Our machine customers want a small AC servo motor for belt drives and positioning axes.
We build small motors, with our own stamping, winding and assembly, and want to make this one ourselves.

1. Rating: 200 W at 3,000 rpm, 0.637 N m continuous and 1.91 N m peak, running up to 5,000 rpm at light load.
2. Supply: an existing three-phase drive of 200 V, 2 A continuous and 6 A peak.
3. Smooth slow running: cogging below 3% of rated torque.
4. Position feedback: 3,000 lines a turn, an index and U, V, W commutation signals, all differential, from 5 V at no more than 300 mA.
5. Mounting: the customer's plate has a 50 mm H7 bore, 4 mm deep, and four M5 bolts on a 70 mm circle. Pulleys need a 14 mm h6 shaft with a 5 mm key, reaching 30 mm from the plate.
6. Shaft load: 200 N across the shaft, 19 mm from the plate, with 69 N pushing toward the motor. Bearing life is 20,000 h at rated speed.
7. Room behind the plate: 120 mm long, 70 mm wide, and 50 mm from shaft centre to the highest point, cables aside. Mass is at most 1.2 kg.
8. Surroundings: 0 to 40 °C, bolted to a metal plate, no fan. IP55, except where the shaft comes out.
9. Insulation distances to IEC 60664-1 for 250 V, pollution degree 2, with an earth connection in the power lead.
10. Leads end in our 4-way and 15-way keyed plugs of 4.14 mm pitch. Service must be able to change either lead, or the feedback parts, without disturbing the shaft bearings.
11. 30,000 a year, at a works cost below 65 euros with leads.
12. Our largest press is 45 t. Final assembly has no hand soldering and no selecting of shims.

## Design

**What the brief asks of the shaft and winding**

1. The side load sets the bearings. The load acts 19 mm ahead of the plate. With bearing centres 6 and 64 mm behind it, the front bearing carries 200 × 83 / 58 = 286 N and the rear one 86 N.
2. The drive brackets the winding. A limit of 2 A at 0.637 N m needs at least 0.32 N m/A. Too many turns would raise the voltage at 5,000 rpm beyond 200 V.

**Getting the torque into 120 mm**

3. The rotor drives the output directly. It is 29 mm across and 28 mm long. Rated torque is 0.637 / 0.0145 = 44 N at its surface, or 17 kPa over π × 29 × 28 mm², which is moderate for strong magnets without a fan.
4. The magnets are NdFeB, grade N42SH. Ferrite gives about a third of the flux density, so it would need a stack of about 84 mm. With the other 78 mm of the motor that makes 162 mm, too long.
5. There are eight poles and twelve slots, with one coil a tooth for short end turns. The magnets span 37° and are crowned to an 8.5 mm radius, which softens the flux change at each slot mouth. I estimate cogging below 2%.
6. Each coil has 68 turns of 0.4 mm wire. The estimated 0.40 N m/A gives 1.6 A rated; with some saturation the peak is about 4.9 A. Back voltage at 5,000 rpm is 0.40 × 524 / √3 = 121 V between lines.
7. The stack is 56 sheets of 0.5 mm M400-50A. Flux turns at 4 × 50 = 200 Hz at rated speed, so electrical steel is needed. Sheets of 0.35 mm would lose less, but take 80 dearer sheets; the cost aim decides for 0.5 mm. A sheet has about 590 mm of cut edge: 590 × 0.5 × 380 MPa = 112 kN, a quarter of the press.

**Carrying 200 N beside the plate**

8. The front bearing, a 6002, sits inside the flange. Placed behind the flange it would have its centre at 16.5 mm and carry 200 × 83 / 47.5 = 349 N, and its life would nearly halve.
9. Its outer ring stands 0.2 mm proud of its bore, and still 0.08 mm at the narrowest bearing width. The cap therefore clamps the ring before it meets the flange if the bore is cut less than 0.08 mm too deep, and no shim is selected.
10. The rear bearing, a 6001, slides. A wave washer pressed from 2 to 1.2 mm gives 0.8 × 57 = 46 N of preload and takes up the difference in growth between shaft and housing. The bearing runs in a steel sleeve, since a sliding ring would wear the cast aluminium.
11. The shaft is C45. The greatest bending moment is 200 × 25 = 5.0 N m, about 15 MPa at 15 mm diameter. A notch factor of 4 at the circlip's groove makes it 60 MPa, against a fatigue strength near 250 MPa. At peak torque the key carries 1,910 / 7 = 273 N over 19.5 × 2 mm, or 7 MPa.

**Letting the heat out without a fan**

12. I expect about 35 W of loss; copper alone takes 1.5 × 6.3 × 1.6² = 24 W cold. The sides, about 0.023 m², shed some 13 W at a 55 K rise and 10 W/m²K. The rest must leave through the flange.
13. The housing is therefore extruded 6063-T6, shrunk straight onto the stack. A cast housing conducts about half as well and needs draft in the long bore. The profile's corner recesses make way for the mounting bolts.
14. The stack is 0.10 mm larger than its seat. Heating the housing to 180 °C opens it by 55 × 23e-6 × 160 = 0.20 mm.

**Reading 3,000 lines without a second pair of bearings**

15. A self-contained encoder would add two bearings and a coupling to the cost. Instead a 33 mm glass disc rides on the motor shaft.
16. At 14.5 mm radius the lines are 2π × 14.5 / 3,000 = 0.030 mm apart. The disc is therefore centred by its track under a camera, then bonded to its hub.
17. The hub stops on a shaft shoulder, which sets the 1 mm reading gap. The holder turns 3° each way to match the commutation signals to the winding. The emitter's two leads meet the board only once it is on, so soldering them would be hand work in final assembly. Two spring sockets, soldered to the board beforehand, take them instead; their 1.8 mm rims clear the holder's ring by 0.47 mm.

**Connecting 200 V without a soldering iron**

18. Coil ends wrap on 24 pins, which the stator line solders to a ring board. Three fingers on the board's edge take a keyed plug through a slot in the housing. Soldered splices would be cheaper in parts, but would add hand soldering to final assembly.
19. Slot liners stand 2.4 mm proud of the stack and their film is 0.25 mm thick, so the way over their ends is 2.65 mm. The housing is relieved to leave 3 mm of air round the wrapped pins.
20. A crimped ferrule behind a wall of each hood takes the pull on its lead, and rubber bushes only seal. The earth core lies in a loop, so it is strained last.

**How the pieces are made at 30,000 a year**

- Flange, rear bracket and encoder cover: die cast A380 with draft; faces, registers, seats, the flange's screw pockets and holes are machined.
- Housing: sawn profile, bored, milled, tapped and painted.
- Stator sheets: progressive die, from strip coated with bonding varnish.
- Rotor core: pressed and sintered, with ribs that place the magnets.
- Shaft, cap, sleeve and encoder hub: turned; shaft seats and sleeve are ground.
- Terminal pins: headed brass wire, tinned.
- Insulators and encoder holder: moulded PBT-GF30. Hoods: moulded PA6-GF30. Hood seals: moulded nitrile.
- Boards: FR4, 1.6 mm thick.
- Bought: bearings, magnets, band, liners, wedges, disc, optical parts, emitter sockets, O-rings, dowels, screws and tested lead harnesses.

**Order of assembly**

1. Bond the stack; fit liners, insulators and pins; wind; slide in the wedges; solder the ring board; impregnate.
2. Shrink the housing over the stator.
3. Fit the rear bracket with its sleeve and washer.
4. Build the rotor, press on both bearings with the flange, and fit circlip and cap.
5. Guide this group in from the front. The 28 mm rear bearing and the 29 mm rotor both pass the 30 mm stator bore.
6. Fit the encoder holder with its emitter, then the disc. Push the board's two sockets onto the emitter's leads, screw the board down, and set the commutation angle.
7. Pass the encoder lead's small plug through the cover's hole and plug it in; fit the cover and its hood.
8. Push in the power plug, screw down the earth, close the power hood and press in the key.

For service, the power hood frees its lead. Four screws free the cover; with it and its hood off, the encoder lead comes out. The encoder lies behind the rear bracket, so the bearings stay shut.

**Check against the brief**

1. Rating: sized for it; torque, heating and running at 5,000 rpm to be tested.
2. Supply: 1.6 and 4.9 A by estimate; to be tested.
3. Cogging: below 2% by estimate; to be tested.
4. Feedback: 3,000 lines, index and U, V, W provided, each on its own pair; about 250 mA, to be tested. The two RS-422 drivers aren't in the model yet and must be placed on the board.
5. Mounting: met. The pilot is 50 h7 and 3 mm high, for a bore 4 mm deep; four 6 mm holes on a 70 mm circle take the M5 bolts; the shaft is 14 h6 with a 5 mm key and reaches 30 mm.
6. Bearing life: met by calculation. An equivalent load of 0.56 × 286 + 2 × 69, about 300 N, on a 5.6 kN bearing gives (5,600 / 300)³ million turns, or 36,000 h against 20,000 h. Grease life is to be tested.
7. Room and mass: met, at 106 mm long (limit 120), 63 mm wide (70), 44.8 mm above the shaft centre (50) and 1.08 kg (1.2).
8. Surroundings: temperature and IP55 to be tested.
9. Insulation: distances drawn for 2.5 mm or more; to be tested, with the earth bond.
10. Plugs and service: met, with 4-way and 15-way plugs of 4.14 mm pitch. The encoder board pulls off the emitter's leads, with nothing to unsolder.
11. Cost: not costed; parts and labour must be summed against 65 euros before release. The 0.5 mm sheets, bearingless encoder, cast ends and sintered core serve it.
12. Shop limits: met, at 112 of 441 kN, with no shims, and with spring sockets in place of hand soldering at the emitter's two leads. The sockets' contact under vibration is to be tested.

Trade-offs, and points still open:

- The shaft passes the cap through an open gap of 0.4 mm, which keeps out neither spray nor fine dust.
- There is no winding temperature sensor, so the drive must limit overload by current. The buyer has yet to confirm this.
- There is no brake, so an unpowered axis can fall. Any axis that can drop must have a spring-applied brake, sized for its load, on the driven side before it is released for use.
- The loosest stack keeps only a few microns of grip at 95 °C; its holding torque needs a hot test. If it slips below 1.91 N m, the sheets' diameter tolerance must be narrowed.
- Air in the encoder cover may reach 95 °C, close to the 105 °C limit of the board's connector. Its temperature must be measured at full load in 40 °C; if too hot, a higher-rated connector is needed.

design.py (build123d, millimetres) builds the pieces and their assembly, and ends with product, the parts list, where each made piece names the folder of its shop programs. Its other words: bodies: what moves as one, the first standing still; joins: how the copies of a body hold; joints: a tree, each at 0 in the pose drawn; flexible: thin and springy; cables: drawn only; order: each copy with the way it comes from, and how far; show: about six seconds of the product at work; stands: false if it is held, hung or bolted down; mounted: what a wall, door or bench holds; in_place: wound, tied or threaded where it sits; yearly: how many are made in a year; spec: the ratings, loads, sizes and flows of such a product; drives: what moves each axis; tools: tool points with their payload; tolerances: datums, sizes and fits that matter, by piece. Part 1 of 2:

FILE: design.py
"""AC servo motor: 200 W, 200 V, 3000 rpm, 62 mm flange, keyed shaft, 3000-line encoder."""

from math import atan2, cos, degrees, radians, sin, tan

from build123d import *


# Pieces on the motor's axis have z running rearward and y up; "_AT" is a depth behind the mounting face.

# Mounting face: 50 h7 pilot and four holes for M5 on a 70 circle (60 mm servo frame)
FLANGE_W, FLANGE_CORNER_D, EAR_T, FLANGE_L, FLANGE_DRAFT = 62, 80, 6, 12, 1.2
PILOT_D, PILOT_H = 50, 3
MOUNT_PCD, MOUNT_D = 70, 6
TIE_PCD, TIE_ANGLE = 65, 30  # M3 body screws, each side of the upright and of the level
TIE_POCKET_W, TIE_POCKET_DEPTH = 6.4, 3.6
M3_CLEAR, M25_CLEAR = 3.4, 2.9
FLANGE_HOLLOW_D, FLANGE_HOLLOW_DEPTH, FLANGE_HUB_D, CORE_DRAFT = 57.2, 7.5, 37, 4
FLANGE_BOSS_D, FLANGE_BOSS_SUNK = 5, 2  # the bosses stop short of the end turns
LEAD_IN = 0.4
SPIGOT_PLAY = 0.05  # of a spigot in its register

# Housing
HOUSING_W, HOUSING_L = 61.5, 54
RIB_HALF, RECESS_R, TOP_RIB_R, SIDE_RIB_R = 20, 5, 3.5, 1.5
GROOVES_X, GROOVE_W, GROOVE_DEPTH, GROOVE_R = (13, 15.2), 1.4, 0.6, 0.4
FRONT_SPIGOT_D, FRONT_BORE, REAR_BORE = 58, 54, 56  # spigot into the flange, stator's stop, register of the rear bracket
PIN_ROOM_D, PIN_ROOM_FROM, PIN_ROOM_TO, PIN_ROOM_RAMP = 57.4, 51, 59.5, 28  # keeps 3 mm of air round the live pins, and leads the stator in
TIE_THREAD, TIE_DRILL = 9, 11.5
DOWEL_D, DOWEL_L, DOWEL_IN, DOWEL_TIGHT, DOWEL_CLEAR, DOWEL_XY = 2, 10, 5, 1.98, 2.3, (28.4, 11.3)
LEAD_SLOT_L, LEAD_SLOT_W, LEAD_SLOT_R, SLOT_CHAMFER = 16.6, 5.6, 2.2, 0.3  # for the stator's plug
EARTH_X, EARTH_AT = -1.4, 50

# Spigots with greased O-rings of 1 mm cord, squeezed by 18%; the registers have the lead-in of ISO 3601-2
SPIGOT_L, CORD, GLAND_DEPTH, GLAND_W, GLAND_FROM = 3.5, 1, 0.82, 1.4, 0.8
REGISTER_L, RING_LEAD_L, RING_LEAD_ANGLE = 4, 0.8, 20

# Bearings: bore, outside, width, and the diameters at which the two rings part
FRONT_BEARING = (15, 32, 9, 20.4, 21)  # 6002-2RS
REAR_BEARING, REAR_BEARING_AT = (12, 28, 8, 17.1, 17.7), 60  # 6001-2RS
BALL_PATH = 0.9
CAP_D, CAP_T, CAP_BORE, CAP_WALL = 47, 4.5, 14.8, 1.5
CAP_PCD, CAP_POCKET_D, CAP_POCKET_DEPTH = 41, 4.8, 3.5
CAP_THREAD, CAP_DRILL = 5.5, 6.3  # blind
RING_LAND_D, SHOULDER_T = 27, 1.5  # the cap clamps the front outer ring, and nothing else, on the flange's shoulder
CAP_NIP = 0.2  # the ring stands so far proud of its bore, and 0.08 at its narrowest
LINING_D, LINING_PRESS, LINING_PLAY = 31, 0.05, 0.025  # steel sleeve for the rear bearing; pressing closes its bore to 28 H6
CLIP_GROOVE_D, CLIP_GROOVE_W, CLIP_T, CLIP_D = 14.3, 1.1, 1, 18.7  # DIN 471 15 x 1
WAVE_D, WAVE_BORE, WAVE_T, WAVE_GAP, WAVE_FREE = 27.6, 21, 0.3, 1.2, 2  # 57 N a mm

# Shaft: 14 h6 with a DIN 6885 key
SHAFT_D, SHAFT_OUT, TIP_CHAMFER, CENTRE_D = 14, 30, 1, 3
KEY_W, KEY_L, KEYWAY_DEPTH, KEY_ANGLE = 5, 22, 3, 12
KEYWAY_W = KEY_W - 0.02  # P9
SEAT_FROM, COLLAR_D, CORE_SEAT_D, NECK_D, TAIL_D, HUB_SEAT_D = -1.3, 19, 16, 15, 10, 8
BEARING_PRESS, BEARING_LIMITS = 0.002, (-0.005, 0.003)  # j5, for bearings of normal clearance
CORE_PRESS, CORE_LIMITS, HUB_PLAY = 0.025, (0, 0.008), 0.01
FLAT_L, FLAT_DEPTH = 4, 0.5  # in line with the keyway; it clocks the encoder's hub
RELIEF_W, RELIEF_DEPTH = 1.2, 0.2  # wheel run-outs

# Stator: 12 slots, 68 turns of 0.4 wire a tooth, in star; 0.40 N m/A, 6.3 ohm between lines
SLOTS, STATOR_D, STATOR_BORE, STACK_AT, SHEET_T, SHEETS = 12, 55, 30, 20.5, 0.5, 56
STATOR_SHRINK, BLANK_BAND = 0.1, 0.04  # the housing is shrunk on at 180 C; the loosest pair still grips at rated heat
TOOTH_W, SLOT_MOUTH, TIP_R, TOOTH_FROM, SLOT_FLOOR, SLOT_R = 4.2, 2, 15.7, 16.4, 24, 0.75
PEG_D, PEG_PLAY, PEG_L, PEG_R = 2, 0.25, 2.5, 25.2
# Liner and wedge overlap, so that every way from wire to iron is 2.5 or longer (IEC 60664-1, 250 V, pollution degree 2)
LINER_T, LINER_PROUD, LINER_PLAY = 0.25, 2.4, 0.1
INSULATOR_D, RIM_BORE, RIM_H, SADDLE_R = 52.6, 46.8, 5.4, 0.6
FENCE_FROM, FENCE_TO, POST_D, POST_H, POST_ANGLES = 15.4, 17, 2, 7.3, (30, 150, 270)
COIL_FROM, COIL_TO, COIL_GAP, WIRE_D = 17.1, 23.3, 1.2, 0.4  # the winding needle passes through the gap
PIN_D, PIN_L, PIN_IN, PIN_PRESS, PIN_POINT = 1, 7, 2.4, 0.01, 0.15  # knurled where it is pressed in
PIN_R, PIN_ANGLE, PIN_ASIDE = 24.7, 4, 11  # the two top coils have their pins aside, clear of the plug
BOARD_T = 1.6
RING_BOARD_D, RING_BOARD_BORE, PIN_HOLE = 54.8, 32, 1.3
# The board's top edge is the power lead's socket: RAST 2.5 direct mating, three ways at 5 pitch, with a key slot
EDGE_Y, EDGE_IN, EDGE_PITCH, EDGE_KEY_W, STATOR_PLUG_SIZE = 26.7, 3.1, 5, 1.2, (14.9, 5, 9.5)

# Rotor: 8 poles, 0.5 air gap. Width and crown of the magnets keep the cogging under 2% of the rated torque, from peak to peak
POLES, CORE_D, MAGNET_T, MAGNET_ARC, CROWN_R, ROTOR_D, GLUE = 8, 23.6, 2.5, 37, 8.5, 29, 0.03
CORE_RIB_W, CORE_RIB_H = 1.5, 0.8

# Rear bracket
RIM_T = 2
BRACKET_HUB_D, BRACKET_RING_BORE, BRACKET_BORE = 37, 49, 11
BRACKET_BOSS_D, BRACKET_BOSS_H = 7, 3
ENCODER_PILOT_D, ENCODER_PILOT_H = 18, 1.5

# Encoder: 3000 lines with index and U, V, W tracks
HOLDER_D, HOLDER_H, HOLDER_WALL, HOLDER_BASE, HOLDER_PLAY = 39, 13, 1.6, 2, 0.03  # reamed for the bracket's pilot
HOLDER_SCREW_R, HOLDER_EAR_W, HOLDER_EAR_D, HOLDER_SWING = 22.3, 12, 51.6, 6
BOARD_SCREW_R, BOARD_BOSS_D, BOARD_PILOT, BOARD_PILOT_DEPTH, BOARD_HOLE = 20, 4.8, 1.75, 6.5, 2.6
BOARD_PEG_D, BOARD_PEG_HOLE, BOARD_PEG_ANGLES = 1.2, 1.25, (135, 315)  # two pegs put the detector on its track
TRACK_R, DISC_D, DISC_T, DETECTOR_W, DETECTOR_H = 14.5, 33, 0.8, 5, 1  # optical radius and disc of the iC-PT33 series
READ_GAP = 1  # the hub's shoulder sets it within 0.4, which collimated light allows
DISC_PLAY = 0.3  # the disc is centred by its track under a camera, and bonded to the hub's flange
EMITTER_D, EMITTER_H, EMITTER_RIM_D, EMITTER_SEAT, EMITTER_BOSS_D, EMITTER_BOSS_H = 4.7, 6.5, 5.4, 3, 7.6, 7.5  # TO-46
EMITTER_PITCH, EMITTER_LEAD_D, EMITTER_PAD_R, EMITTER_HOLE = 2.54, 0.45, 20.7, 1.4
LEAD_SOCKET_D, LEAD_SOCKET_L, LEAD_SOCKET_RIM_D, LEAD_SOCKET_RIM_T = 1.3, 3.6, 1.8, 0.4  # on the board, for the emitter's leads
HUB_D, HUB_L, HUB_FLANGE_D, HUB_FLANGE_T, SET_SCREW_Z, SET_SCREW_ANGLES = 14, 12, 19, 2, 9, (90, 0)
ENCODER_BOARD_D, ENCODER_BOARD_BORE, SCALLOP_D = 45, 16, 5
SOCKET_Y, SOCKET_SIZE, PLUG_H, LATCH_W, LATCH_REACH = 12.5, (17, 3, 4.7), 6.3, 4.5, 1.1  # Molex Pico-Clasp, 15 ways

# Encoder cover
COVER_W, COVER_H, COVER_L, COVER_DRAFT = 63, 65, 38, 0.8
COVER_TOP_RIB, COVER_SIDE_RIB, COVER_RIB_R, COVER_EDGE_R = 20.7, 20.3, 1.8, 1
NOTCH_DEPTH, NOTCH_R = 7, 3.3
COVER_BORE, COVER_FLOOR, COVER_CORE_DRAFT = 55.2, 2.5, 1.7
HEAD_POCKET_D, HEAD_POCKET_DEPTH = 6.2, 24  # over the bracket's screws
COVER_HOLE_D, COVER_HOLE_XY = 10, (1.5, 8.5)  # the board's plug passes through it end first
PRY_W, PRY_DEPTH, PRY_REACH = 8, 1.5, 3  # a notch in the mouth's underside, to lever the cover off

# Hoods have z up from the face that they stand on, and y rearward from their front
SEAL_T, SEAL_SET, BUSH_SQUEEZE, COLLAR_OD = 1.6, 1.25, 0.25, 4.6  # collars stop the squeeze at 22%
HOOD_THREAD, HOOD_DRILL = 3.2, 3.9  # blind, so that no water follows the screws in
HOOD_AT, HOOD_W, HOOD_L, HOOD_H, HOOD_SKIRT, HOOD_TOP_W, HOOD_TOP_L = 35.5, 25, 26, 14, 5.4, 19.4, 18.5
HOOD_WALL, HOOD_R, HOOD_DRAFT = 1.8, 1.2, 2
HOOD_SCREW_X, HOOD_SCREW_Y, HOOD_SEAT, HOOD_POCKET_W = 9.4, 13, 7.5, 5.6
POWER_LEAD_D, POWER_LEAD_Z, POWER_BUSH_D = 6.5, 5.5, 9
# A ferrule crimped on each jacket lies behind a wall of the hood and takes the lead's pull; the bushes only seal
POWER_BUSH_L, STOP_RIB_Y, STOP_RIB_T, STOP_W, POWER_JACKET_IN = 3, 7.1, 1, 12, 9
POWER_FERRULE, FERRULE_FLANGE, FERRULE_BITE, JACKET_PLAY = (7.6, 3.7), (11, 10.4, 0.6), 0.15, 0.2
SMALL_AT, TUNNEL_D = 69.5, 8.8
SMALL_SCREW_X, SMALL_SCREW_Y, SMALL_EAR_W, SMALL_EAR_H = 8.5, 4.5, 7, 3.5
FAR_SCREW_Y, HEEL_XY, HEEL_W, SKIRT_D = 16, (4.5, 16.6), 4, 13
SIGNAL_LEAD_D, SIGNAL_LEAD_Z, SIGNAL_BUSH_D, SIGNAL_BUSH_FROM, SIGNAL_BUSH_L = 4.8, 3.9, 6.8, 7, 3  # the lead leaves to the far side
SIGNAL_FERRULE, SIGNAL_JACKET_END = (6, 2.6), 3
SLEEVE_BORE, SLEEVE_L = 7, 5.5  # the seal lines the cover's hole

# Leads and plugs
CORE_WIRE_D, PAIR_D, LUG_T, LUG_REACH, LUG_BARREL, LOCK_WASHER_T = 1.3, 1.1, 0.6, 4.3, (2.3, 3.2), 0.4
PLUG_PITCH, PLUG_L = 4.14, 24  # 4-way and 15-way lead plugs

# Places that follow from the sizes
AXIS_Z = COVER_H / 2
BRACKET_AT = FLANGE_L + HOUSING_L
COVER_AT = BRACKET_AT + RIM_T
ENCODER_AT = COVER_AT + SPIGOT_L
STACK_L = SHEETS * SHEET_T
STACK_END = STACK_AT + STACK_L
SADDLE_H = LINER_PROUD + SADDLE_R
RING_BOARD_AT = STACK_END + POST_H
LEAD_SLOT_AT = RING_BOARD_AT + BOARD_T / 2
STATOR_PLUG_TOP = EDGE_Y - EDGE_IN + STATOR_PLUG_SIZE[2] - HOUSING_W / 2
SHOULDER_AT = FLANGE_L - SHOULDER_T
FRONT_BEARING_AT = SHOULDER_AT - FRONT_BEARING[2]
RECESS_AT = FRONT_BEARING_AT + CAP_NIP
WAVE_AT = REAR_BEARING_AT + REAR_BEARING[2]
LINING_L = REAR_BEARING[2] + WAVE_GAP
DISC_AT = ENCODER_AT + HOLDER_H - DETECTOR_H - READ_GAP - DISC_T
HUB_AT = DISC_AT - HUB_FLANGE_T
SHAFT_END = HUB_AT + HUB_L
TUNNEL_L = SIGNAL_BUSH_FROM + SIGNAL_BUSH_L
PITCH = 360 / SLOTS
CENTRED = (Align.CENTER, Align.CENTER, Align.MIN)


def polar(r, angle):
    return r * cos(radians(angle)), r * sin(radians(angle))


def turned(x, y, angle):
    return x * cos(radians(angle)) - y * sin(radians(angle)), x * sin(radians(angle)) + y * cos(radians(angle))


def slope(angle):
    return tan(radians(angle))


UPRIGHT_TIES = [polar(TIE_PCD / 2, a + s * TIE_ANGLE) for a in (90, 270) for s in (-1, 1)]
LEVEL_TIES = [polar(TIE_PCD / 2, a + s * TIE_ANGLE) for a in (0, 180) for s in (-1, 1)]
FRONT_DOWEL_XY = LEVEL_TIES[1]
MOUNT_HOLES = [polar(MOUNT_PCD / 2, 45 + 90 * k) for k in range(4)]
CAP_ANGLES = (30, 150, 270)
CAP_SCREWS = [polar(CAP_PCD / 2, a) for a in CAP_ANGLES]
TEETH = [90 + (k + 0.5) * PITCH for k in range(SLOTS)]
PINS_ASIDE = [PIN_ASIDE, *[0] * (SLOTS - 2), -PIN_ASIDE]
PEGS = [polar(PEG_R, a) for a in TEETH[::4]]
PIN_ANGLES = [(a + aside - PIN_ANGLE, a + aside + PIN_ANGLE) for a, aside in zip(TEETH, PINS_ASIDE)]
PINS = [polar(PIN_R, a) for pair in PIN_ANGLES for a in pair]
FINGERS_X = [s * EDGE_PITCH for s in (-1, 0, 1)]
HOLDER_SCREWS = [(s * HOLDER_SCREW_R, 0) for s in (1, -1)]
BOARD_SCREWS = [polar(BOARD_SCREW_R, a) for a in (90, 210, 330)]
BOARD_PEGS = [polar((HOLDER_D - HOLDER_WALL) / 2, a) for a in BOARD_PEG_ANGLES]
EMITTER_PADS = [(s * EMITTER_PITCH / 2, -EMITTER_PAD_R) for s in (1, -1)]
HOOD_SCREWS = [(s * HOOD_SCREW_X, HOOD_SCREW_Y) for s in (1, -1)]
SMALL_SCREWS = [(SMALL_SCREW_X, SMALL_SCREW_Y), (-SMALL_SCREW_X, FAR_SCREW_Y)]
SIGNAL_BUSH = Location((*COVER_HOLE_XY, 0), (0, 0, 90))
# The cover's drafted top, at the front of the encoder hood, in the cover's own frame
COVER_TOP = Plane((0, COVER_H / 2 - (SMALL_AT - COVER_AT) * slope(COVER_DRAFT), SMALL_AT - COVER_AT), (-1, 0, 0), (0, 1, slope(COVER_DRAFT)))


def outline(corners, plane=Plane.XY):
    """A sketch through corners (x, y) or (x, y, radius)."""
    with BuildSketch(plane) as sketch:
        with BuildLine():
            Polyline([c[:2] for c in corners], close=True)
        make_face()
        for radius in sorted({c[2] for c in corners if len(c) > 2}):
            spots = [Vector(c[:2]) for c in corners if c[2:] == (radius,)]
            fillet([v for v in sketch.vertices() if any((Vector(v) - s).length < 1e-5 for s in spots)], radius)
    return sketch.sketch


def section(points):
    """Half a section (radius, z), to revolve about z."""
    return outline(points, Plane.XZ)


def drafted(sketch, height, angle):
    """A level sketch extruded up (or down, by a negative height), narrowing by the draft angle."""
    level = sketch.bounding_box().min.Z
    with BuildPart() as prism:
        extrude(sketch, height, dir=(0, 0, 1))
        walls = [f for f in prism.faces() if abs(f.normal_at().Z) < 0.5]
        draft(walls, Plane((0, 0, level), z_dir=(0, 0, height)), angle)
    return prism.part


def body_corners(width, height, top_rib, side_rib, top_r, side_r, grooves=()):
    """The body's cross-shaped outline, recessed at the corners for the mounting bolts."""
    w, h = width / 2, height / 2
    quarter = [(w, side_rib, side_r), (top_rib, side_rib, RECESS_R), (top_rib, h, top_r)]
    for x in reversed(grooves):
        quarter += [(x + GROOVE_W / 2, h, GROOVE_R), (x, h - GROOVE_DEPTH, GROOVE_R), (x - GROOVE_W / 2, h, GROOVE_R)]
    half = quarter + [(-x, y, r) for x, y, r in reversed(quarter)]
    return half + [(-x, -y, r) for x, y, r in half]


HOUSING_CORNERS = body_corners(HOUSING_W, HOUSING_W, RIB_HALF, RIB_HALF, TOP_RIB_R, SIDE_RIB_R, GROOVES_X)


def spigot(register, z, way):
    """A spigot's flank from its shoulder at z to its end, with O-ring gland and lead-in."""
    r = (register - SPIGOT_PLAY) / 2
    floor = register / 2 - GLAND_DEPTH
    steps = [(r, 0), (r, GLAND_FROM), (floor, GLAND_FROM), (floor, GLAND_FROM + GLAND_W), (r, GLAND_FROM + GLAND_W), (r, SPIGOT_L - LEAD_IN), (r - LEAD_IN, SPIGOT_L)]
    return [(radius, z + way * along) for radius, along in steps]


def ring_lead(register, z, way, past=0):
    """A register's lead-in for the O-ring, from its mouth at z inward; past draws it on beyond the mouth."""
    return [(register / 2 + (RING_LEAD_L + past) * slope(RING_LEAD_ANGLE), z - way * past), (register / 2, z + way * RING_LEAD_L)]


def blind_hole(d, depth, wide=0, wide_depth=0, point=118):
    """A drilled hole along +z that ends in the drill's point; its mouth is tapped or reamed to wide."""
    mouth = [(wide / 2, 0), (wide / 2, wide_depth), (d / 2, wide_depth)] if wide else [(d / 2, 0)]
    with BuildPart() as hole:
        revolve(section([(0, 0), *mouth, (d / 2, depth), (0, depth + d / 2 / slope(point / 2))]), Axis.Z)
    return hole.part


def flange_blank(front=0, rear=0):
    """The flange's drafted plate with its four ears; front and rear are stock on its faces."""
    grow = front * slope(FLANGE_DRAFT)
    with BuildPart() as blank:
        with BuildSketch(Plane.XY.offset(-front)):
            Rectangle(FLANGE_W + 2 * grow, FLANGE_W + 2 * grow)
            Circle(FLANGE_CORNER_D / 2 + grow, mode=Mode.INTERSECT)
        extrude(amount=front + FLANGE_L + rear, taper=FLANGE_DRAFT)
        # Recesses behind the ears, for the bolts' heads
        edge = RIB_HALF - rear * slope(FLANGE_DRAFT)
        with BuildSketch(Plane.XY.offset(FLANGE_L + rear)):
            with GridLocations(2 * edge + RIB_HALF, 2 * edge + RIB_HALF, 2, 2):
                RectangleRounded(RIB_HALF, RIB_HALF, RECESS_R)
        extrude(amount=EAR_T - FLANGE_L - rear, taper=FLANGE_DRAFT, mode=Mode.SUBTRACT)
    return blank.part


def flange_pockets(rear=0):
    """What is cored from behind: the ring between bearing hub and rim, less the bosses of the cap's screws."""
    hub, rim, floor = FLANGE_HUB_D / 2, FLANGE_HOLLOW_D / 2, FLANGE_L - FLANGE_HOLLOW_DEPTH
    ends = [(FLANGE_L + rear, -rear * slope(CORE_DRAFT)), (floor, FLANGE_HOLLOW_DEPTH * slope(CORE_DRAFT))]
    height = FLANGE_HOLLOW_DEPTH - FLANGE_BOSS_SUNK
    with BuildPart() as pockets:
        revolve(section([(hub + lean, z) for z, lean in ends] + [(rim - lean, z) for z, lean in ends[::-1]]), Axis.Z)
        with BuildSketch(Plane.XY.offset(floor)):
            for xy, angle in zip(CAP_SCREWS, CAP_ANGLES):
                SlotCenterPoint(polar(hub - 2, angle), xy, FLANGE_BOSS_D + 2 * height * slope(CORE_DRAFT))
        extrude(amount=height, taper=CORE_DRAFT, mode=Mode.SUBTRACT)
        roots = [e for e in pockets.edges() if abs(Vector(e.center().X, e.center().Y).length - hub) < 0.6 and floor + 1 < e.center().Z < FLANGE_L - 1 and abs(e.center().Y) > 1]
        fillet(roots + pockets.faces().sort_by(Axis.Z)[0].edges(), 0.8)
    return pockets.part


def make_front_flange():
    pilot, recess, seat, register = PILOT_D / 2, CAP_D / 2, FRONT_BEARING[1] / 2, FRONT_SPIGOT_D / 2
    land, register_floor = RING_LAND_D / 2, FLANGE_L - REGISTER_L
    with BuildPart() as flange:
        add(flange_blank())
        revolve(section([(0, 0), (pilot, 0), (pilot, LEAD_IN - PILOT_H), (pilot - LEAD_IN, -PILOT_H), (0, -PILOT_H)]), Axis.Z)
        # Recess for the cap, and H7 bearing seat with its shoulder
        revolve(section([(0, -PILOT_H), (recess, -PILOT_H), (recess, RECESS_AT), (seat + LEAD_IN, RECESS_AT), (seat, RECESS_AT + LEAD_IN),
                         (seat, SHOULDER_AT), (land, SHOULDER_AT), (land, FLANGE_L), (0, FLANGE_L)]), Axis.Z, mode=Mode.SUBTRACT)
        # Cored ring, and register for the housing
        add(flange_pockets(), mode=Mode.SUBTRACT)
        revolve(section([(register - 2, register_floor), (register, register_floor), *ring_lead(FRONT_SPIGOT_D, FLANGE_L, -1)[::-1], (register - 2, FLANGE_L)]),
                Axis.Z, mode=Mode.SUBTRACT)
        # Pockets for the flange screws, open to the edge
        with BuildSketch():
            for x, y in UPRIGHT_TIES:
                SlotCenterPoint((x, y * 1.2), (x, y), TIE_POCKET_W)
        extrude(amount=TIE_POCKET_DEPTH, mode=Mode.SUBTRACT)
        for places, d in ((MOUNT_HOLES, MOUNT_D), (UPRIGHT_TIES, M3_CLEAR)):
            with Locations(*places):
                Hole(d / 2)
        with Locations(Location((*FRONT_DOWEL_XY, FLANGE_L), (180, 0, 0))):
            add(blind_hole(DOWEL_CLEAR, DOWEL_L - DOWEL_IN + 1), mode=Mode.SUBTRACT)
        with Locations(*[(*xy, RECESS_AT) for xy in CAP_SCREWS]):
            add(blind_hole(2.05, CAP_DRILL, 2.5, CAP_THREAD, 140), mode=Mode.SUBTRACT)
    return flange.part


def make_bearing_cap():
    rim, land, bore = (CAP_D - 0.2) / 2, RING_LAND_D / 2, CAP_BORE / 2
    with BuildPart() as cap:
        revolve(section([(bore, 0), (rim - 0.2, 0), (rim, 0.2), (rim, CAP_T - LEAD_IN), (rim - LEAD_IN, CAP_T), (land, CAP_T), (land, CAP_WALL), (bore, CAP_WALL)]), Axis.Z)
        with Locations(*[Location((x, y, 0), (180, 0, 0)) for x, y in CAP_SCREWS]):
            CounterBoreHole(M25_CLEAR / 2, CAP_POCKET_D / 2, CAP_POCKET_DEPTH)
    return cap.part


def pin_room():
    """The housing's relief round the terminal pins, from the stator's seat to the rear register."""
    room, start, end = PIN_ROOM_D / 2, PIN_ROOM_FROM - FLANGE_L, PIN_ROOM_TO - FLANGE_L
    return [(STATOR_D / 2, start), (room, start + (room - STATOR_D / 2) / slope(PIN_ROOM_RAMP)), (room, end - (room - REAR_BORE / 2) / slope(PIN_ROOM_RAMP)), (REAR_BORE / 2, end)]


def make_housing():
    front, seat, shoulder = FRONT_BORE / 2, STATOR_D / 2, STACK_AT - FLANGE_L
    top = Plane((0, HOUSING_W / 2, -FLANGE_L), (-1, 0, 0), (0, 1, 0))
    with BuildPart() as housing:
        extrude(outline(HOUSING_CORNERS), HOUSING_L)
        # Spigot into the flange, stator seat and rear register
        revolve(section([(0, 0), *spigot(FRONT_SPIGOT_D, 0, -1), (0, -SPIGOT_L)]), Axis.Z)
        revolve(section([(0, -SPIGOT_L), (front + LEAD_IN, -SPIGOT_L), (front, LEAD_IN - SPIGOT_L), (front, shoulder), (seat, shoulder), *pin_room(),
                         *ring_lead(REAR_BORE, HOUSING_L, -1)[::-1], (0, HOUSING_L)]), Axis.Z, mode=Mode.SUBTRACT)
        # M3 holes and dowel holes in both ends
        with Locations(*UPRIGHT_TIES, *[Location((x, y, HOUSING_L), (180, 0, 0)) for x, y in UPRIGHT_TIES + LEVEL_TIES]):
            add(blind_hole(2.5, TIE_DRILL, 3, TIE_THREAD), mode=Mode.SUBTRACT)
        with Locations(FRONT_DOWEL_XY, Location((*DOWEL_XY, HOUSING_L), (180, 0, 0))):
            add(blind_hole(DOWEL_TIGHT, DOWEL_IN + 1), mode=Mode.SUBTRACT)
        # Under the hood: chamfered slot for the stator's plug, M2.5 holes and M3 earth hole
        with BuildSketch(top):
            with Locations((0, LEAD_SLOT_AT)):
                RectangleRounded(LEAD_SLOT_L, LEAD_SLOT_W, LEAD_SLOT_R)
        extrude(amount=-HOUSING_W / 4, mode=Mode.SUBTRACT)
        chamfer(housing.edges(Select.LAST).group_by(Axis.Y)[-1], SLOT_CHAMFER)
        with BuildSketch(top):
            with Locations((EARTH_X, EARTH_AT)):
                Circle(3 / 2)
        extrude(amount=-HOUSING_W / 4, mode=Mode.SUBTRACT)
        with Locations(*[top.location * Location((x, HOOD_AT + y, 0), (180, 0, 0)) for x, y in HOOD_SCREWS]):
            add(blind_hole(2.05, HOOD_DRILL, 2.5, HOOD_THREAD, 140), mode=Mode.SUBTRACT)
    return housing.part


def bracket_rim():
    return outline(body_corners(HOUSING_W, HOUSING_W, RIB_HALF, RIB_HALF, TOP_RIB_R, SIDE_RIB_R))


def bracket_hollow(deep):
    """The cored ring between the bracket's hub and spigot, less two screw bosses, from its floor forward."""
    inner, outer, lean = BRACKET_HUB_D / 2, BRACKET_RING_BORE / 2, deep * slope(CORE_DRAFT)
    with BuildPart() as hollow:
        revolve(section([(inner, RIM_T), (outer, RIM_T), (outer + lean, RIM_T - deep), (inner - lean, RIM_T - deep)]), Axis.Z)
        with BuildSketch(Plane.XY.offset(RIM_T)):
            with Locations(*HOLDER_SCREWS):
                SlotOverall(3 * BRACKET_BOSS_D, BRACKET_BOSS_D)
        extrude(amount=-BRACKET_BOSS_H, taper=CORE_DRAFT, mode=Mode.SUBTRACT)
        ridges = [e for e in hollow.edges().filter_by(GeomType.LINE) if abs(e.center().Z - RIM_T + BRACKET_BOSS_H) < 1e-3 and abs(e.tangent_at().Z) < 1e-3]
        fillet(ridges, 1.2)
        seams = [e for e in hollow.edges().filter_by(GeomType.LINE) if abs(e.center().Y) < 1e-3]
        fillet([e for e in hollow.edges() if e.center().Z > RIM_T - BRACKET_BOSS_H - 0.1 and e not in seams
                and (e.geom_type != GeomType.LINE or abs(e.center().Z - RIM_T) < 1e-3)], 0.8)
    return hollow.part


def make_rear_bracket():
    seat, pilot, bore = LINING_D / 2, ENCODER_PILOT_D / 2, BRACKET_BORE / 2
    nose, floor, back = REAR_BEARING_AT - BRACKET_AT, WAVE_AT + WAVE_GAP - BRACKET_AT, RIM_T + SPIGOT_L
    middle = (BRACKET_HUB_D + BRACKET_RING_BORE) / 4
    with BuildPart() as bracket:
        extrude(bracket_rim(), RIM_T)
        # Bearing hub, a spigot each way and the encoder's pilot
        revolve(section([(0, nose), (middle, nose), (middle, -SPIGOT_L), *spigot(REAR_BORE, 0, -1)[::-1], *spigot(REAR_BORE, RIM_T, 1), (pilot, back),
                         (pilot, back + ENCODER_PILOT_H - LEAD_IN), (pilot - LEAD_IN, back + ENCODER_PILOT_H), (0, back + ENCODER_PILOT_H)]), Axis.Z)
        add(bracket_hollow(RIM_T - nose + 1), mode=Mode.SUBTRACT)
        # Seat of the bearing's sleeve
        revolve(section([(0, nose), (seat + LEAD_IN, nose), (seat, nose + LEAD_IN), (seat, floor), (bore, floor), (bore, back + ENCODER_PILOT_H),
                         (0, back + ENCODER_PILOT_H)]), Axis.Z, mode=Mode.SUBTRACT)
        for places, d in ((UPRIGHT_TIES + LEVEL_TIES, M3_CLEAR), (HOLDER_SCREWS, 2.5), ([DOWEL_XY], DOWEL_CLEAR)):
            with Locations(*places):
                Hole(d / 2)
    return bracket.part


def make_bearing_sleeve():  # the rear bearing slides in it against the wave washer
    bore, r = (REAR_BEARING[1] + LINING_PLAY) / 2, (LINING_D + LINING_PRESS) / 2
    with BuildPart() as sleeve:
        revolve(section([(bore + LEAD_IN, 0), (r, 0), (r, LINING_L - 2 * LEAD_IN), (r - LEAD_IN, LINING_L), (bore, LINING_L), (bore, LEAD_IN)]), Axis.Z)
    return sleeve.part


def pry_notch(stock=0):
    with BuildPart() as notch:
        with BuildSketch(Plane.XY.offset(-stock)):
            with Locations((0, -COVER_H / 2)):
                RectangleRounded(PRY_W + 2 * stock * slope(CORE_DRAFT), 2 * (PRY_REACH + stock * slope(CORE_DRAFT)), 1 + stock * slope(CORE_DRAFT))
        extrude(amount=stock + PRY_DEPTH, taper=CORE_DRAFT)
    return notch.part


def cover_blank(stock=0):
    """The cover as it is cast, with stock on its mouth."""
    grow = stock * slope(COVER_DRAFT)
    mouth = body_corners(COVER_W + 2 * grow, COVER_H + 2 * grow, COVER_TOP_RIB + grow, COVER_SIDE_RIB + grow, COVER_RIB_R + grow, COVER_RIB_R + grow)
    with BuildPart() as blank:
        add(drafted(outline(mouth, Plane.XY.offset(-stock)), COVER_L + stock, COVER_DRAFT))
        fillet(blank.faces().sort_by(Axis.Z)[-1].edges(), COVER_EDGE_R)
        # Notches for the heads of the cover screws
        x, y = polar(TIE_PCD / 2, TIE_ANGLE)
        wide = NOTCH_R + NOTCH_DEPTH * slope(2)
        with BuildSketch(Plane.XY.offset(COVER_L)):
            with GridLocations(2 * (x + wide), 2 * (y + wide), 2, 2):
                RectangleRounded(4 * wide, 4 * wide, wide)
        extrude(amount=-NOTCH_DEPTH, taper=2, mode=Mode.SUBTRACT)
        # Room for the encoder, and pockets over the bracket's screws
        deep = COVER_L - COVER_FLOOR
        room = [(COVER_BORE / 2 - z * slope(COVER_CORE_DRAFT), z) for z in (-1, deep)]
        revolve(section([(0, -1), room[0], (*room[1], 1.5), (0, deep)]), Axis.Z, mode=Mode.SUBTRACT)
        pocket = [(HEAD_POCKET_D / 2 - z * slope(2), z) for z in (-1, HEAD_POCKET_DEPTH)]
        pin = revolve(section([(0, -1), pocket[0], (*pocket[1], 1), (0, HEAD_POCKET_DEPTH)]), Axis.Z, mode=Mode.PRIVATE)
        with Locations(*UPRIGHT_TIES):
            add(pin, mode=Mode.SUBTRACT)
        add(pry_notch(stock), mode=Mode.SUBTRACT)
    return blank.part


def make_encoder_cover():
    r = REAR_BORE / 2
    with BuildPart() as cover:
        add(cover_blank())
        # Register, screw holes and dowel hole
        revolve(section([(0, 0), *ring_lead(REAR_BORE, 0, 1), (r, REGISTER_L), (0, REGISTER_L)]), Axis.Z, mode=Mode.SUBTRACT)
        with Locations(*LEVEL_TIES):
            Hole(M3_CLEAR / 2)
        with Locations(DOWEL_XY):
            add(blind_hole(DOWEL_CLEAR, DOWEL_L - DOWEL_IN - RIM_T + 1), mode=Mode.SUBTRACT)
        # Under the hood: hole for the encoder lead, and M2.5 holes
        with BuildSketch(COVER_TOP.offset(1)):
            with Locations(COVER_HOLE_XY):
                Circle(COVER_HOLE_D / 2)
        extrude(amount=-COVER_H / 4, mode=Mode.SUBTRACT)
        with Locations(*[COVER_TOP.location * Location((x, y, 0), (180, 0, 0)) for x, y in SMALL_SCREWS]):
            add(blind_hole(2.05, HOOD_DRILL, 2.5, HOOD_THREAD), mode=Mode.SUBTRACT)
    return cover.part


def arch(d, z, y, length):
    """A cable bush's shape: round about the cable at height z, with flanks that lean out to the floor."""
    x, rise = polar(d / 2, HOOD_DRAFT)
    foot = x + (z + rise) * slope(HOOD_DRAFT)
    with BuildPart() as shape:
        with BuildSketch(Plane.XZ.offset(-y)):
            with BuildLine():
                Polyline((-x, z + rise), (-foot, 0), (foot, 0), (x, z + rise))
                ThreePointArc((x, z + rise), (0, z + d / 2), (-x, z + rise))
            make_face()
        extrude(amount=length, dir=(0, 1, 0))
    return shape.part


def hood_form(inset, base):
    """The power hood's gabled form from height base, inset from its outside."""
    half, top, lean = HOOD_W / 2 - inset, HOOD_H - inset, slope(HOOD_DRAFT)
    skirt, rise = HOOD_SKIRT - 0.2 * inset, HOOD_SKIRT - 0.4 * inset
    side = [(half - base * lean, base), (half - skirt * lean, skirt), (HOOD_TOP_W / 2 - 0.7 * inset, top)]
    with BuildPart() as form:
        extrude(outline(side + [(-x, z) for x, z in reversed(side)], Plane.XZ), HOOD_L, dir=(0, 1, 0))
        extrude(outline([(inset + base * lean, base), (HOOD_L - inset - base * lean, base), (HOOD_L - inset - rise * lean, rise),
                         (HOOD_TOP_L - 0.45 * inset, top), (inset + top * lean, top)], Plane.YZ), HOOD_W, both=True, mode=Mode.INTERSECT)
        fillet([e for e in form.edges() if e.center().Z > base + 0.1 and not (e.center().Z < HOOD_SKIRT + 0.1 and abs(e.tangent_at().Z) < 0.5)], 0.5 if inset else HOOD_R)
    return form.part


def screw_pockets(width, base, height):
    """Upright slots round the power hood's screws, open to the sides."""
    with BuildPart() as pockets:
        with BuildSketch(Plane.XY.offset(base)):
            for x, y in HOOD_SCREWS:
                SlotCenterPoint((1.5 * x, y), (x, y), width)
        extrude(amount=height, taper=-1)
    return pockets.part


def hood_outside():
    with BuildPart() as outside:
        add(hood_form(0, SEAL_SET))
        add(screw_pockets(HOOD_POCKET_W, HOOD_SEAT, HOOD_H), mode=Mode.SUBTRACT)
    return outside.part


def roof_rib(xy, width, length, low):
    """A rib that hangs from the power hood's roof down to the height low."""
    with BuildPart() as rib:
        with BuildSketch(Plane.XY.offset(low)):
            with Locations(xy):
                Rectangle(width, length)
        extrude(amount=HOOD_H - low, taper=-0.6)
    return rib.part


def hood_room(base):
    with BuildPart() as room:
        add(hood_form(HOOD_WALL, base))
        add(screw_pockets(HOOD_POCKET_W + 2.4, -1, HOOD_H + 1), mode=Mode.SUBTRACT)
        # A pad squeezes the bush along its whole length; the ferrule lies between it and a rib
        for front, back in ((0, POWER_BUSH_L), (STOP_RIB_Y, STOP_RIB_Y + STOP_RIB_T)):
            add(roof_rib((0, (front + back) / 2), STOP_W, back - front, 0), mode=Mode.SUBTRACT)
        # Two ribs between the cores keep the stator's plug down
        for side in (-1, 1):
            add(roof_rib((side * EDGE_PITCH / 2, HOOD_L - 3), 1.2, 6, STATOR_PLUG_TOP + 0.2), mode=Mode.SUBTRACT)
    return room.part


def make_power_hood():
    with BuildPart() as hood:
        add(hood_outside())
        add(hood_room(0), mode=Mode.SUBTRACT)
        add(arch(POWER_BUSH_D - 2 * BUSH_SQUEEZE, POWER_LEAD_Z, -1, POWER_BUSH_L + 2), mode=Mode.SUBTRACT)
        add(arch(POWER_LEAD_D + JACKET_PLAY, POWER_LEAD_Z, STOP_RIB_Y - 0.5, STOP_RIB_T + 1), mode=Mode.SUBTRACT)
        with Locations(*HOOD_SCREWS):
            Cylinder(COLLAR_OD / 2, SEAL_SET, align=CENTRED)
            Hole(M25_CLEAR / 2)
    return hood.part


def tunnel(d, length):
    """The encoder hood's form: domed over the cover's hole, and running out along the lead."""
    with BuildPart() as form:
        add(arch(d, SIGNAL_LEAD_Z, 0, length))
        half = split(form.faces().sort_by(Axis.Y)[0], Plane.YZ, mode=Mode.PRIVATE)
        revolve(half.face(), Axis((0, 0, 0), (0, 0, -1)), 180)
    return SIGNAL_BUSH * form.part


def small_ears(z):
    with BuildSketch(Plane.XY.offset(z)) as ears:
        SlotCenterPoint((0, (SMALL_SCREW_Y + FAR_SCREW_Y) / 2), SMALL_SCREWS[0], SMALL_EAR_W)
    return ears.sketch


def tunnel_foot(z):
    with BuildSketch(Plane.XY.offset(z)) as foot:
        with Locations(COVER_HOLE_XY):
            Rectangle(TUNNEL_L, TUNNEL_D + 0.6, align=(Align.MAX, Align.CENTER))
            Circle(SKIRT_D / 2)
    return foot.sketch


def small_outside():
    x, y = COVER_HOLE_XY
    with BuildPart() as outside:
        add(tunnel(TUNNEL_D, TUNNEL_L + 1))
        with BuildSketch(Plane.XY.offset(SEAL_SET)):
            with Locations(COVER_HOLE_XY):
                Rectangle(2 * TUNNEL_L, 2 * TUNNEL_L)
        extrude(amount=TUNNEL_D, taper=HOOD_DRAFT, mode=Mode.INTERSECT)
        extrude(small_ears(SEAL_SET), SMALL_EAR_H - SEAL_SET, taper=HOOD_DRAFT)
        # A skirt over the cover's hole, and a heel behind the screws' line that keeps the seal from tipping the hood
        with Locations((x, y, SEAL_SET)):
            Cone(SKIRT_D / 2, SKIRT_D / 2 - (SMALL_EAR_H - SEAL_SET) * slope(HOOD_DRAFT), SMALL_EAR_H - SEAL_SET, align=CENTRED)
        with BuildSketch(Plane.XY.offset(SEAL_SET)):
            SlotCenterPoint((HEEL_XY[0], HEEL_XY[1] - HEEL_W / 2), HEEL_XY, HEEL_W)
        extrude(amount=SMALL_EAR_H - SEAL_SET, taper=HOOD_DRAFT)
    return outside.part


def small_room():
    """The tunnel squeezes the bush onto the lead; a rib across it stops the ferrule."""
    with BuildPart() as room:
        add(tunnel(SIGNAL_BUSH_D - 2 * BUSH_SQUEEZE, TUNNEL_L + 1))
        with BuildSketch():
            with Locations(SIGNAL_BUSH * Pos(0, SIGNAL_BUSH_FROM - STOP_RIB_T / 2 - 0.1)):
                Rectangle(TUNNEL_D, STOP_RIB_T)
        extrude(amount=TUNNEL_D, taper=-0.6, mode=Mode.SUBTRACT)
        add(SIGNAL_BUSH * arch(SIGNAL_LEAD_D + JACKET_PLAY, SIGNAL_LEAD_Z, 0, TUNNEL_L))
    return room.part


def make_encoder_hood():
    with BuildPart() as hood:
        add(small_outside())
        add(small_room(), mode=Mode.SUBTRACT)
        with Locations(HEEL_XY):
            Cylinder(HEEL_W / 2 - 0.5, SEAL_SET, align=CENTRED)
        with Locations(*SMALL_SCREWS):
            Cylinder(COLLAR_OD / 2, SEAL_SET, align=CENTRED)
            Hole(M25_CLEAR / 2)
    return hood.part


def power_window():
    """The opening of the power hood's seal: the hood's room, behind the bush."""
    with BuildSketch() as window:
        with Locations((0, (POWER_BUSH_L + HOOD_L - HOOD_WALL) / 2)):
            RectangleRounded(HOOD_W - 2 * HOOD_WALL, HOOD_L - HOOD_WALL - POWER_BUSH_L, 1)
        for x, y in HOOD_SCREWS:
            SlotCenterPoint((1.5 * x, y), (x, y), HOOD_POCKET_W + 2.4, mode=Mode.SUBTRACT)
    return window.sketch


def make_power_seal():  # gasket and cable bush in one
    with BuildPart() as seal:
        with BuildSketch():
            with Locations((0, HOOD_L / 2)):
                RectangleRounded(HOOD_W + 0.4, HOOD_L, HOOD_R)
            add(power_window(), mode=Mode.SUBTRACT)
            with Locations(*HOOD_SCREWS):
                Circle(COLLAR_OD / 2 + 0.05, mode=Mode.SUBTRACT)
        extrude(amount=SEAL_T)
        add(arch(POWER_BUSH_D, POWER_LEAD_Z, 0, POWER_BUSH_L))
        with Locations(Location((0, 0, POWER_LEAD_Z), (-90, 0, 0))):
            Cylinder(POWER_LEAD_D / 2, POWER_BUSH_L, align=CENTRED, mode=Mode.SUBTRACT)
    return seal.part


def make_encoder_seal():  # gasket, sleeve and cable bush in one
    with BuildPart() as seal:
        with BuildSketch():
            add(small_ears(0))
            add(tunnel_foot(0))
            with Locations(*SMALL_SCREWS):
                Circle(COLLAR_OD / 2 + 0.05, mode=Mode.SUBTRACT)
        extrude(amount=SEAL_T)
        with Locations((*COVER_HOLE_XY, -SLEEVE_L)):
            Cylinder(COVER_HOLE_D / 2, SLEEVE_L, align=CENTRED)
            Cylinder(SLEEVE_BORE / 2, SLEEVE_L + SEAL_T, align=CENTRED, mode=Mode.SUBTRACT)
        with Locations(SIGNAL_BUSH):
            add(arch(SIGNAL_BUSH_D, SIGNAL_LEAD_Z, SIGNAL_BUSH_FROM, SIGNAL_BUSH_L))
            with Locations(Location((0, 0, SIGNAL_LEAD_Z), (-90, 0, 0))):
                Cylinder(SIGNAL_LEAD_D / 2, TUNNEL_L, align=CENTRED, mode=Mode.SUBTRACT)
                Cylinder(SIGNAL_FERRULE[0] / 2, SIGNAL_BUSH_FROM - STOP_RIB_T, align=CENTRED, mode=Mode.SUBTRACT)
    return seal.part


def ferrule(lead, size):
    """As crimped, biting into the jacket."""
    return ring(lead - 2 * FERRULE_BITE, *size)


def make_power_ferrule():  # its square flange also keeps the lead from twisting
    with BuildPart() as piece:
        add(ferrule(POWER_LEAD_D, POWER_FERRULE))
        with BuildSketch():
            RectangleRounded(*FERRULE_FLANGE[:2], 1)
            Circle(POWER_LEAD_D / 2, mode=Mode.SUBTRACT)
        extrude(amount=FERRULE_FLANGE[2])
    return piece.part


def on_flank(along, off=0):
    """A point of the slot that lies on +x: along its upper tooth, and off that tooth's flank."""
    return turned(along, -TOOTH_W / 2 - off, PITCH / 2)


def flank_end(off=0):
    """How far along the tooth its flank meets the slot's floor, both set in by off."""
    return (SLOT_FLOOR - off - (TOOTH_W / 2 + off) * sin(radians(PITCH / 2))) / cos(radians(PITCH / 2))


def slot_corners(angle):
    """A winding slot, from inside the bore through its mouth to its floor."""
    half = [(STATOR_BORE / 2 - 1, SLOT_MOUTH / 2, 0.3), (TIP_R, SLOT_MOUTH / 2, 0.3), (*on_flank(TOOTH_FROM), 0.3), (*on_flank(flank_end()), SLOT_R)]
    return [(*turned(x, y, angle), r) for x, y, r in [(x, -y, r) for x, y, r in half] + half[::-1]]


def make_stator_lamination():  # bonding varnish on the strip insulates sheet from sheet
    with BuildPart() as sheet:
        with BuildSketch():
            Circle((STATOR_D + STATOR_SHRINK) / 2)
            Circle(STATOR_BORE / 2, mode=Mode.SUBTRACT)
            with PolarLocations(0, SLOTS, TEETH[0] + PITCH / 2):
                add(outline(slot_corners(0)), mode=Mode.SUBTRACT)
            with Locations(*PEGS):
                Circle(PEG_D / 2, mode=Mode.SUBTRACT)
        extrude(amount=SHEET_T)
    return sheet.part


def slot_lining(off):
    """The slot's outline set in by off, with the faces under the tooth tips drawn on until they meet."""
    x, y = on_flank(TOOTH_FROM)
    lip = degrees(atan2(y - SLOT_MOUTH / 2, x - TIP_R))
    apex = TIP_R - SLOT_MOUTH / 2 / slope(lip) + off / sin(radians(lip))
    half = [(*on_flank(TOOTH_FROM + off * slope((lip - PITCH / 2) / 2), off), max(0.3 - off, 0.05)), (*on_flank(flank_end(off), off), SLOT_R - off)]
    return outline([(apex, 0), *[(x, -y, r) for x, y, r in half], *half[::-1]])


def make_slot_liner():  # its lips reach past the tooth tips, and leave the needle its way
    with BuildPart() as liner:
        with BuildSketch():
            add(slot_lining(0))
            add(slot_lining(LINER_T), mode=Mode.SUBTRACT)
            Rectangle(2 * COIL_FROM, COIL_GAP, mode=Mode.SUBTRACT)
        extrude(amount=STACK_L + 2 * LINER_PROUD)
    return liner.part


def make_slot_wedge():  # slid in over the liner's lips after winding
    with BuildPart() as wedge:
        with BuildSketch():
            add(slot_lining(LINER_T))
            add(slot_lining(2 * LINER_T), mode=Mode.SUBTRACT)
            RegularPolygon(FENCE_TO, SLOTS, major_radius=False, mode=Mode.INTERSECT)
        extrude(amount=STACK_L + 2 * LINER_PROUD)
    return wedge.part


def liner_rebates():
    """The insulator's room for the liners' proud ends."""
    with BuildPart() as rebates:
        with BuildSketch():
            with PolarLocations(0, SLOTS, TEETH[0] + PITCH / 2):
                add(slot_lining(-LINER_PLAY))
        extrude(amount=LINER_PROUD)
    return rebates.part


def make_insulator():
    with BuildPart() as tooth:
        # Saddle that carries the wire over the liners' ends, and the fence that keeps it out of the air gap
        w = TOOTH_W / 2 + LINER_T
        extrude(outline([(-w, 0), (w, 0), (w, SADDLE_H, SADDLE_R), (-w, SADDLE_H, SADDLE_R)], Plane.YZ.offset(FENCE_TO - 0.2)), PIN_R - FENCE_TO, dir=(1, 0, 0))
        with BuildSketch():
            with Locations(((FENCE_FROM + FENCE_TO) / 2, 0)):
                Rectangle(FENCE_TO - FENCE_FROM, TOOTH_W - 2 * LINER_PLAY - 0.2)
        extrude(amount=RIM_H, taper=0.6)
    with BuildPart() as insulator:
        lean = RIM_H * slope(0.6)
        revolve(section([(RIM_BORE / 2, 0), (INSULATOR_D / 2, 0), (INSULATOR_D / 2 - lean, RIM_H), (RIM_BORE / 2 + lean, RIM_H)]), Axis.Z)
        with PolarLocations(0, SLOTS, TEETH[0]):
            add(tooth.part)
        add(liner_rebates(), mode=Mode.SUBTRACT)
        # Posts for the connection board, holes for the pins, pegs into the stack
        with Locations((0, 0, RIM_H)):
            with Locations(*[polar(PIN_R, a) for a in POST_ANGLES]):
                Cylinder(POST_D / 2, POST_H - RIM_H, align=CENTRED)
            with Locations(*PINS):
                CounterSinkHole((PIN_D - PIN_PRESS) / 2, PIN_D / 2 + 0.2, PIN_IN, 90)
        with Locations(*PEGS):
            add(rod(PEG_D - PEG_PLAY, -PEG_L, 0, 0.3, 0))
    return insulator.part

def make_coil(aside=0):  # 68 turns on the tooth that lies on +x, with both ends wrapped round their pins
    core = TOOTH_W / 2 + LINER_T
    with BuildPart() as coil:
        for along in (COIL_FROM, COIL_TO):
            build = along * slope(PITCH / 2) - COIL_GAP / 2 - core
            with BuildSketch(Plane.YZ.offset(along)):
                RectangleRounded(2 * (core + build), STACK_L + 2 * (SADDLE_H + build), SADDLE_R + build)
        loft(ruled=True)
        Cylinder(COIL_TO, 2 * STACK_L, mode=Mode.INTERSECT)
        with BuildSketch(Plane.YZ):
            RectangleRounded(2 * core, STACK_L + 2 * SADDLE_H, SADDLE_R)
        extrude(amount=SLOT_FLOOR, mode=Mode.SUBTRACT)
        wrap = STACK_L / 2 + RIM_H + 0.05
        for angle in (aside - PIN_ANGLE, aside + PIN_ANGLE):
            start, pin = (Vector(*polar(r, a), wrap + 0.3) for r, a in ((COIL_TO - 2 * WIRE_D, angle / 2), (PIN_R, angle)))
            with Locations(Plane(start, z_dir=pin - start)):
                Cylinder(WIRE_D / 2, (pin - start).length, align=CENTRED)
            with Locations((pin.X, pin.Y, wrap)):
                Cylinder(PIN_D / 2 + WIRE_D, 2 * WIRE_D, align=CENTRED)
                Cylinder(PIN_D / 2 + 0.02, 2 * WIRE_D, align=CENTRED, mode=Mode.SUBTRACT)
    return coil.part


def rod(d, low, high, low_chamfer, high_chamfer):
    r = d / 2
    ends = [(r - low_chamfer, low), (r, low + low_chamfer), (r, high - high_chamfer), (r - high_chamfer, high)]
    with BuildPart() as piece:
        revolve(section([(0, low), *dict.fromkeys(ends), (0, high)]), Axis.Z)
    return piece.part


def ring(bore, outside, height, edge=0):
    with BuildPart() as piece:
        add(rod(outside, 0, height, edge, edge))
        Hole(bore / 2)
    return piece.part


def bearing_rings(size):
    bore, outside, width, inner_d, outer_bore = size
    with BuildPart() as inner:
        add(ring(bore, inner_d, width))
        with Locations((0, 0, width / 2)):
            Torus(outer_bore / 2, BALL_PATH + 0.01, mode=Mode.SUBTRACT)
    with BuildPart() as outer:
        add(ring(outer_bore, outside, width, 0.3))
        with Locations((0, 0, width / 2)):
            Torus(outer_bore / 2, BALL_PATH)
    return inner.part, outer.part


def make_terminal_pin():
    return rod(PIN_D, 0, PIN_L, PIN_POINT, PIN_POINT)


def ring_board_outline():
    """Round, with a flat and a key slot for the stator's plug."""
    with BuildSketch() as shape:
        Circle(RING_BOARD_D / 2)
        with Locations((0, EDGE_Y)):
            Rectangle(RING_BOARD_D, EDGE_IN, align=(Align.CENTER, Align.MIN), mode=Mode.SUBTRACT)
        with Locations((EDGE_PITCH / 2, EDGE_Y)):
            SlotCenterToCenter(2 * EDGE_IN, EDGE_KEY_W, rotation=90, mode=Mode.SUBTRACT)
    return shape.sketch


def make_connection_board():
    with BuildPart() as board:
        with BuildSketch():
            add(ring_board_outline())
            for places, d in (([(0, 0)], RING_BOARD_BORE), (PINS, PIN_HOLE)):
                with Locations(*places):
                    Circle(d / 2, mode=Mode.SUBTRACT)
        extrude(amount=BOARD_T)
    return board.part


def make_stator_plug():  # z runs outward from its mouth; its body lines the housing's slot
    width, thick, height = STATOR_PLUG_SIZE
    jaw = BOARD_T / 2 + 0.1
    with BuildPart() as plug:
        with BuildSketch():
            RectangleRounded(width, thick, 1)
        extrude(amount=height)
        chamfer(plug.edges().group_by(Axis.Z)[0], LEAD_IN)
        mouth = [(jaw + LEAD_IN, 0), (jaw, LEAD_IN), (jaw, EDGE_IN)]
        extrude(outline(mouth + [(-y, z) for y, z in reversed(mouth)], Plane.YZ), width, both=True, mode=Mode.SUBTRACT)
        # Key, and the spring contacts that grip the board's fingers
        with Locations((-EDGE_PITCH / 2, 0, LEAD_IN)):
            Box(EDGE_KEY_W - 0.2, 2 * jaw, EDGE_IN - LEAD_IN, align=CENTRED)
        with Locations(*[Location((x, side * (BOARD_T / 2 + 0.48), EDGE_IN / 2), (0, 90, 0)) for x in FINGERS_X for side in (-1, 1)]):
            Cylinder(0.5, 1)
    return plug.part


# The shaft's ground seats: diameter, from, to
OUTPUT_SEAT = (SHAFT_D, -SHAFT_OUT, SEAT_FROM)
FRONT_SEAT = (FRONT_BEARING[0] + BEARING_PRESS, SEAT_FROM, SHOULDER_AT)
CORE_SEAT = (CORE_SEAT_D + CORE_PRESS, STACK_AT, STACK_END + 1)
REAR_SEAT = (REAR_BEARING[0] + BEARING_PRESS, REAR_BEARING_AT, WAVE_AT + LEAD_IN)
HUB_SEAT = (HUB_SEAT_D - HUB_PLAY, HUB_AT, SHAFT_END)


def relief(d, z, way):
    """The run-out groove at a ground seat's shoulder, from the shoulder outward."""
    return [(d / 2 - RELIEF_DEPTH, z), (d / 2 - RELIEF_DEPTH, z + way * RELIEF_W), (d / 2, z + way * RELIEF_W)]


def make_shaft():
    out, front, collar, core, rear, hub = SHAFT_D / 2, FRONT_SEAT[0] / 2, COLLAR_D / 2, CORE_SEAT[0] / 2, REAR_SEAT[0] / 2, HUB_SEAT[0] / 2
    centre, groove = CENTRE_D / 2 / slope(30), FRONT_BEARING_AT - CLIP_GROOVE_W
    with BuildPart() as shaft:
        revolve(section([
            (0, centre - SHAFT_OUT), (CENTRE_D / 2, -SHAFT_OUT), (out - TIP_CHAMFER, -SHAFT_OUT), (out, TIP_CHAMFER - SHAFT_OUT), (out, SEAT_FROM),
            # Front bearing seat with its circlip groove, and the collar
            (front, SEAT_FROM + 0.6), (front, groove), (CLIP_GROOVE_D / 2, groove), (CLIP_GROOVE_D / 2, FRONT_BEARING_AT), (front, FRONT_BEARING_AT),
            *relief(*FRONT_SEAT[::2], -1)[::-1], (collar, SHOULDER_AT), (collar, STACK_AT),
            # Seats of rotor core, rear bearing and encoder hub
            *relief(*CORE_SEAT[:2], 1), (core, STACK_END), (NECK_D / 2, CORE_SEAT[2]), (NECK_D / 2, REAR_BEARING_AT),
            *relief(*REAR_SEAT[:2], 1), (rear, WAVE_AT), (rear - LEAD_IN, REAR_SEAT[2]), (TAIL_D / 2, REAR_SEAT[2]), (TAIL_D / 2, HUB_SEAT[1]),
            *relief(*HUB_SEAT[:2], 1), (hub, SHAFT_END - LEAD_IN), (hub - LEAD_IN, SHAFT_END), (CENTRE_D / 2, SHAFT_END), (0, SHAFT_END - centre)]), Axis.Z)
        # Keyway, open at the tip
        with BuildSketch(Plane((0, out - KEYWAY_DEPTH, -SHAFT_OUT), (0, 0, 1), (0, 1, 0))):
            SlotCenterToCenter(2 * KEY_L - KEY_W, KEYWAY_W)
        extrude(amount=KEY_W, mode=Mode.SUBTRACT)
        with Locations((0, HUB_SEAT_D / 2, HUB_AT + SET_SCREW_Z)):
            Box(HUB_SEAT_D, 2 * FLAT_DEPTH, FLAT_L, mode=Mode.SUBTRACT)
    return shaft.part


def make_key():  # DIN 6885 form AB
    with BuildPart() as key:
        extrude(outline([(0, -KEY_W / 2), (KEY_L - KEY_W / 2, -KEY_W / 2), (KEY_L - KEY_W / 2, KEY_W / 2), (0, KEY_W / 2)]), KEY_W)
        with Locations((KEY_L - KEY_W / 2, 0)):
            Cylinder(KEY_W / 2, KEY_W, align=CENTRED)
        chamfer(key.edges().group_by(Axis.Z)[0] + key.edges().group_by(Axis.Z)[-1], LEAD_IN)
    return key.part


def core_outline():
    """The rotor core's outline, with a rib between each two magnets."""
    with BuildSketch() as core:
        Circle(CORE_D / 2)
        with PolarLocations(CORE_D / 2, POLES):
            RectangleRounded(2 * CORE_RIB_H, CORE_RIB_W, 0.3)
    return core.sketch


def make_rotor_core():
    with BuildPart() as core:
        extrude(core_outline(), STACK_L)
        Hole(CORE_SEAT_D / 2)
        chamfer([e for e in core.edges().filter_by(GeomType.CIRCLE) if abs(e.radius - CORE_SEAT_D / 2) < 1e-6], LEAD_IN)
    return core.part


CROWN_OFF = CORE_D / 2 + GLUE + MAGNET_T - CROWN_R  # from the axis to the centre of a magnet's crown


def make_rotor_magnet():  # on +x; magnetised parallel, north and south outward in turn
    with BuildPart() as magnet:
        with BuildSketch():
            with Locations((CROWN_OFF, 0)):
                Circle(CROWN_R)
            Circle(CORE_D / 2 + GLUE, mode=Mode.SUBTRACT)
            add(outline([(0, 0), polar(ROTOR_D, -MAGNET_ARC / 2), polar(ROTOR_D, MAGNET_ARC / 2)]), mode=Mode.INTERSECT)
        extrude(amount=STACK_L)
    return magnet.part


def make_magnet_band():  # wound taut from crown to crown
    with BuildPart() as band:
        with BuildSketch():
            crowns = RegularPolygon(CROWN_OFF, POLES, rotation=180 / POLES, mode=Mode.PRIVATE)
            add(offset(crowns, ROTOR_D / 2 - CROWN_OFF, mode=Mode.PRIVATE))
            add(offset(crowns, CROWN_R + GLUE, mode=Mode.PRIVATE), mode=Mode.SUBTRACT)
        extrude(amount=STACK_L)
    return band.part
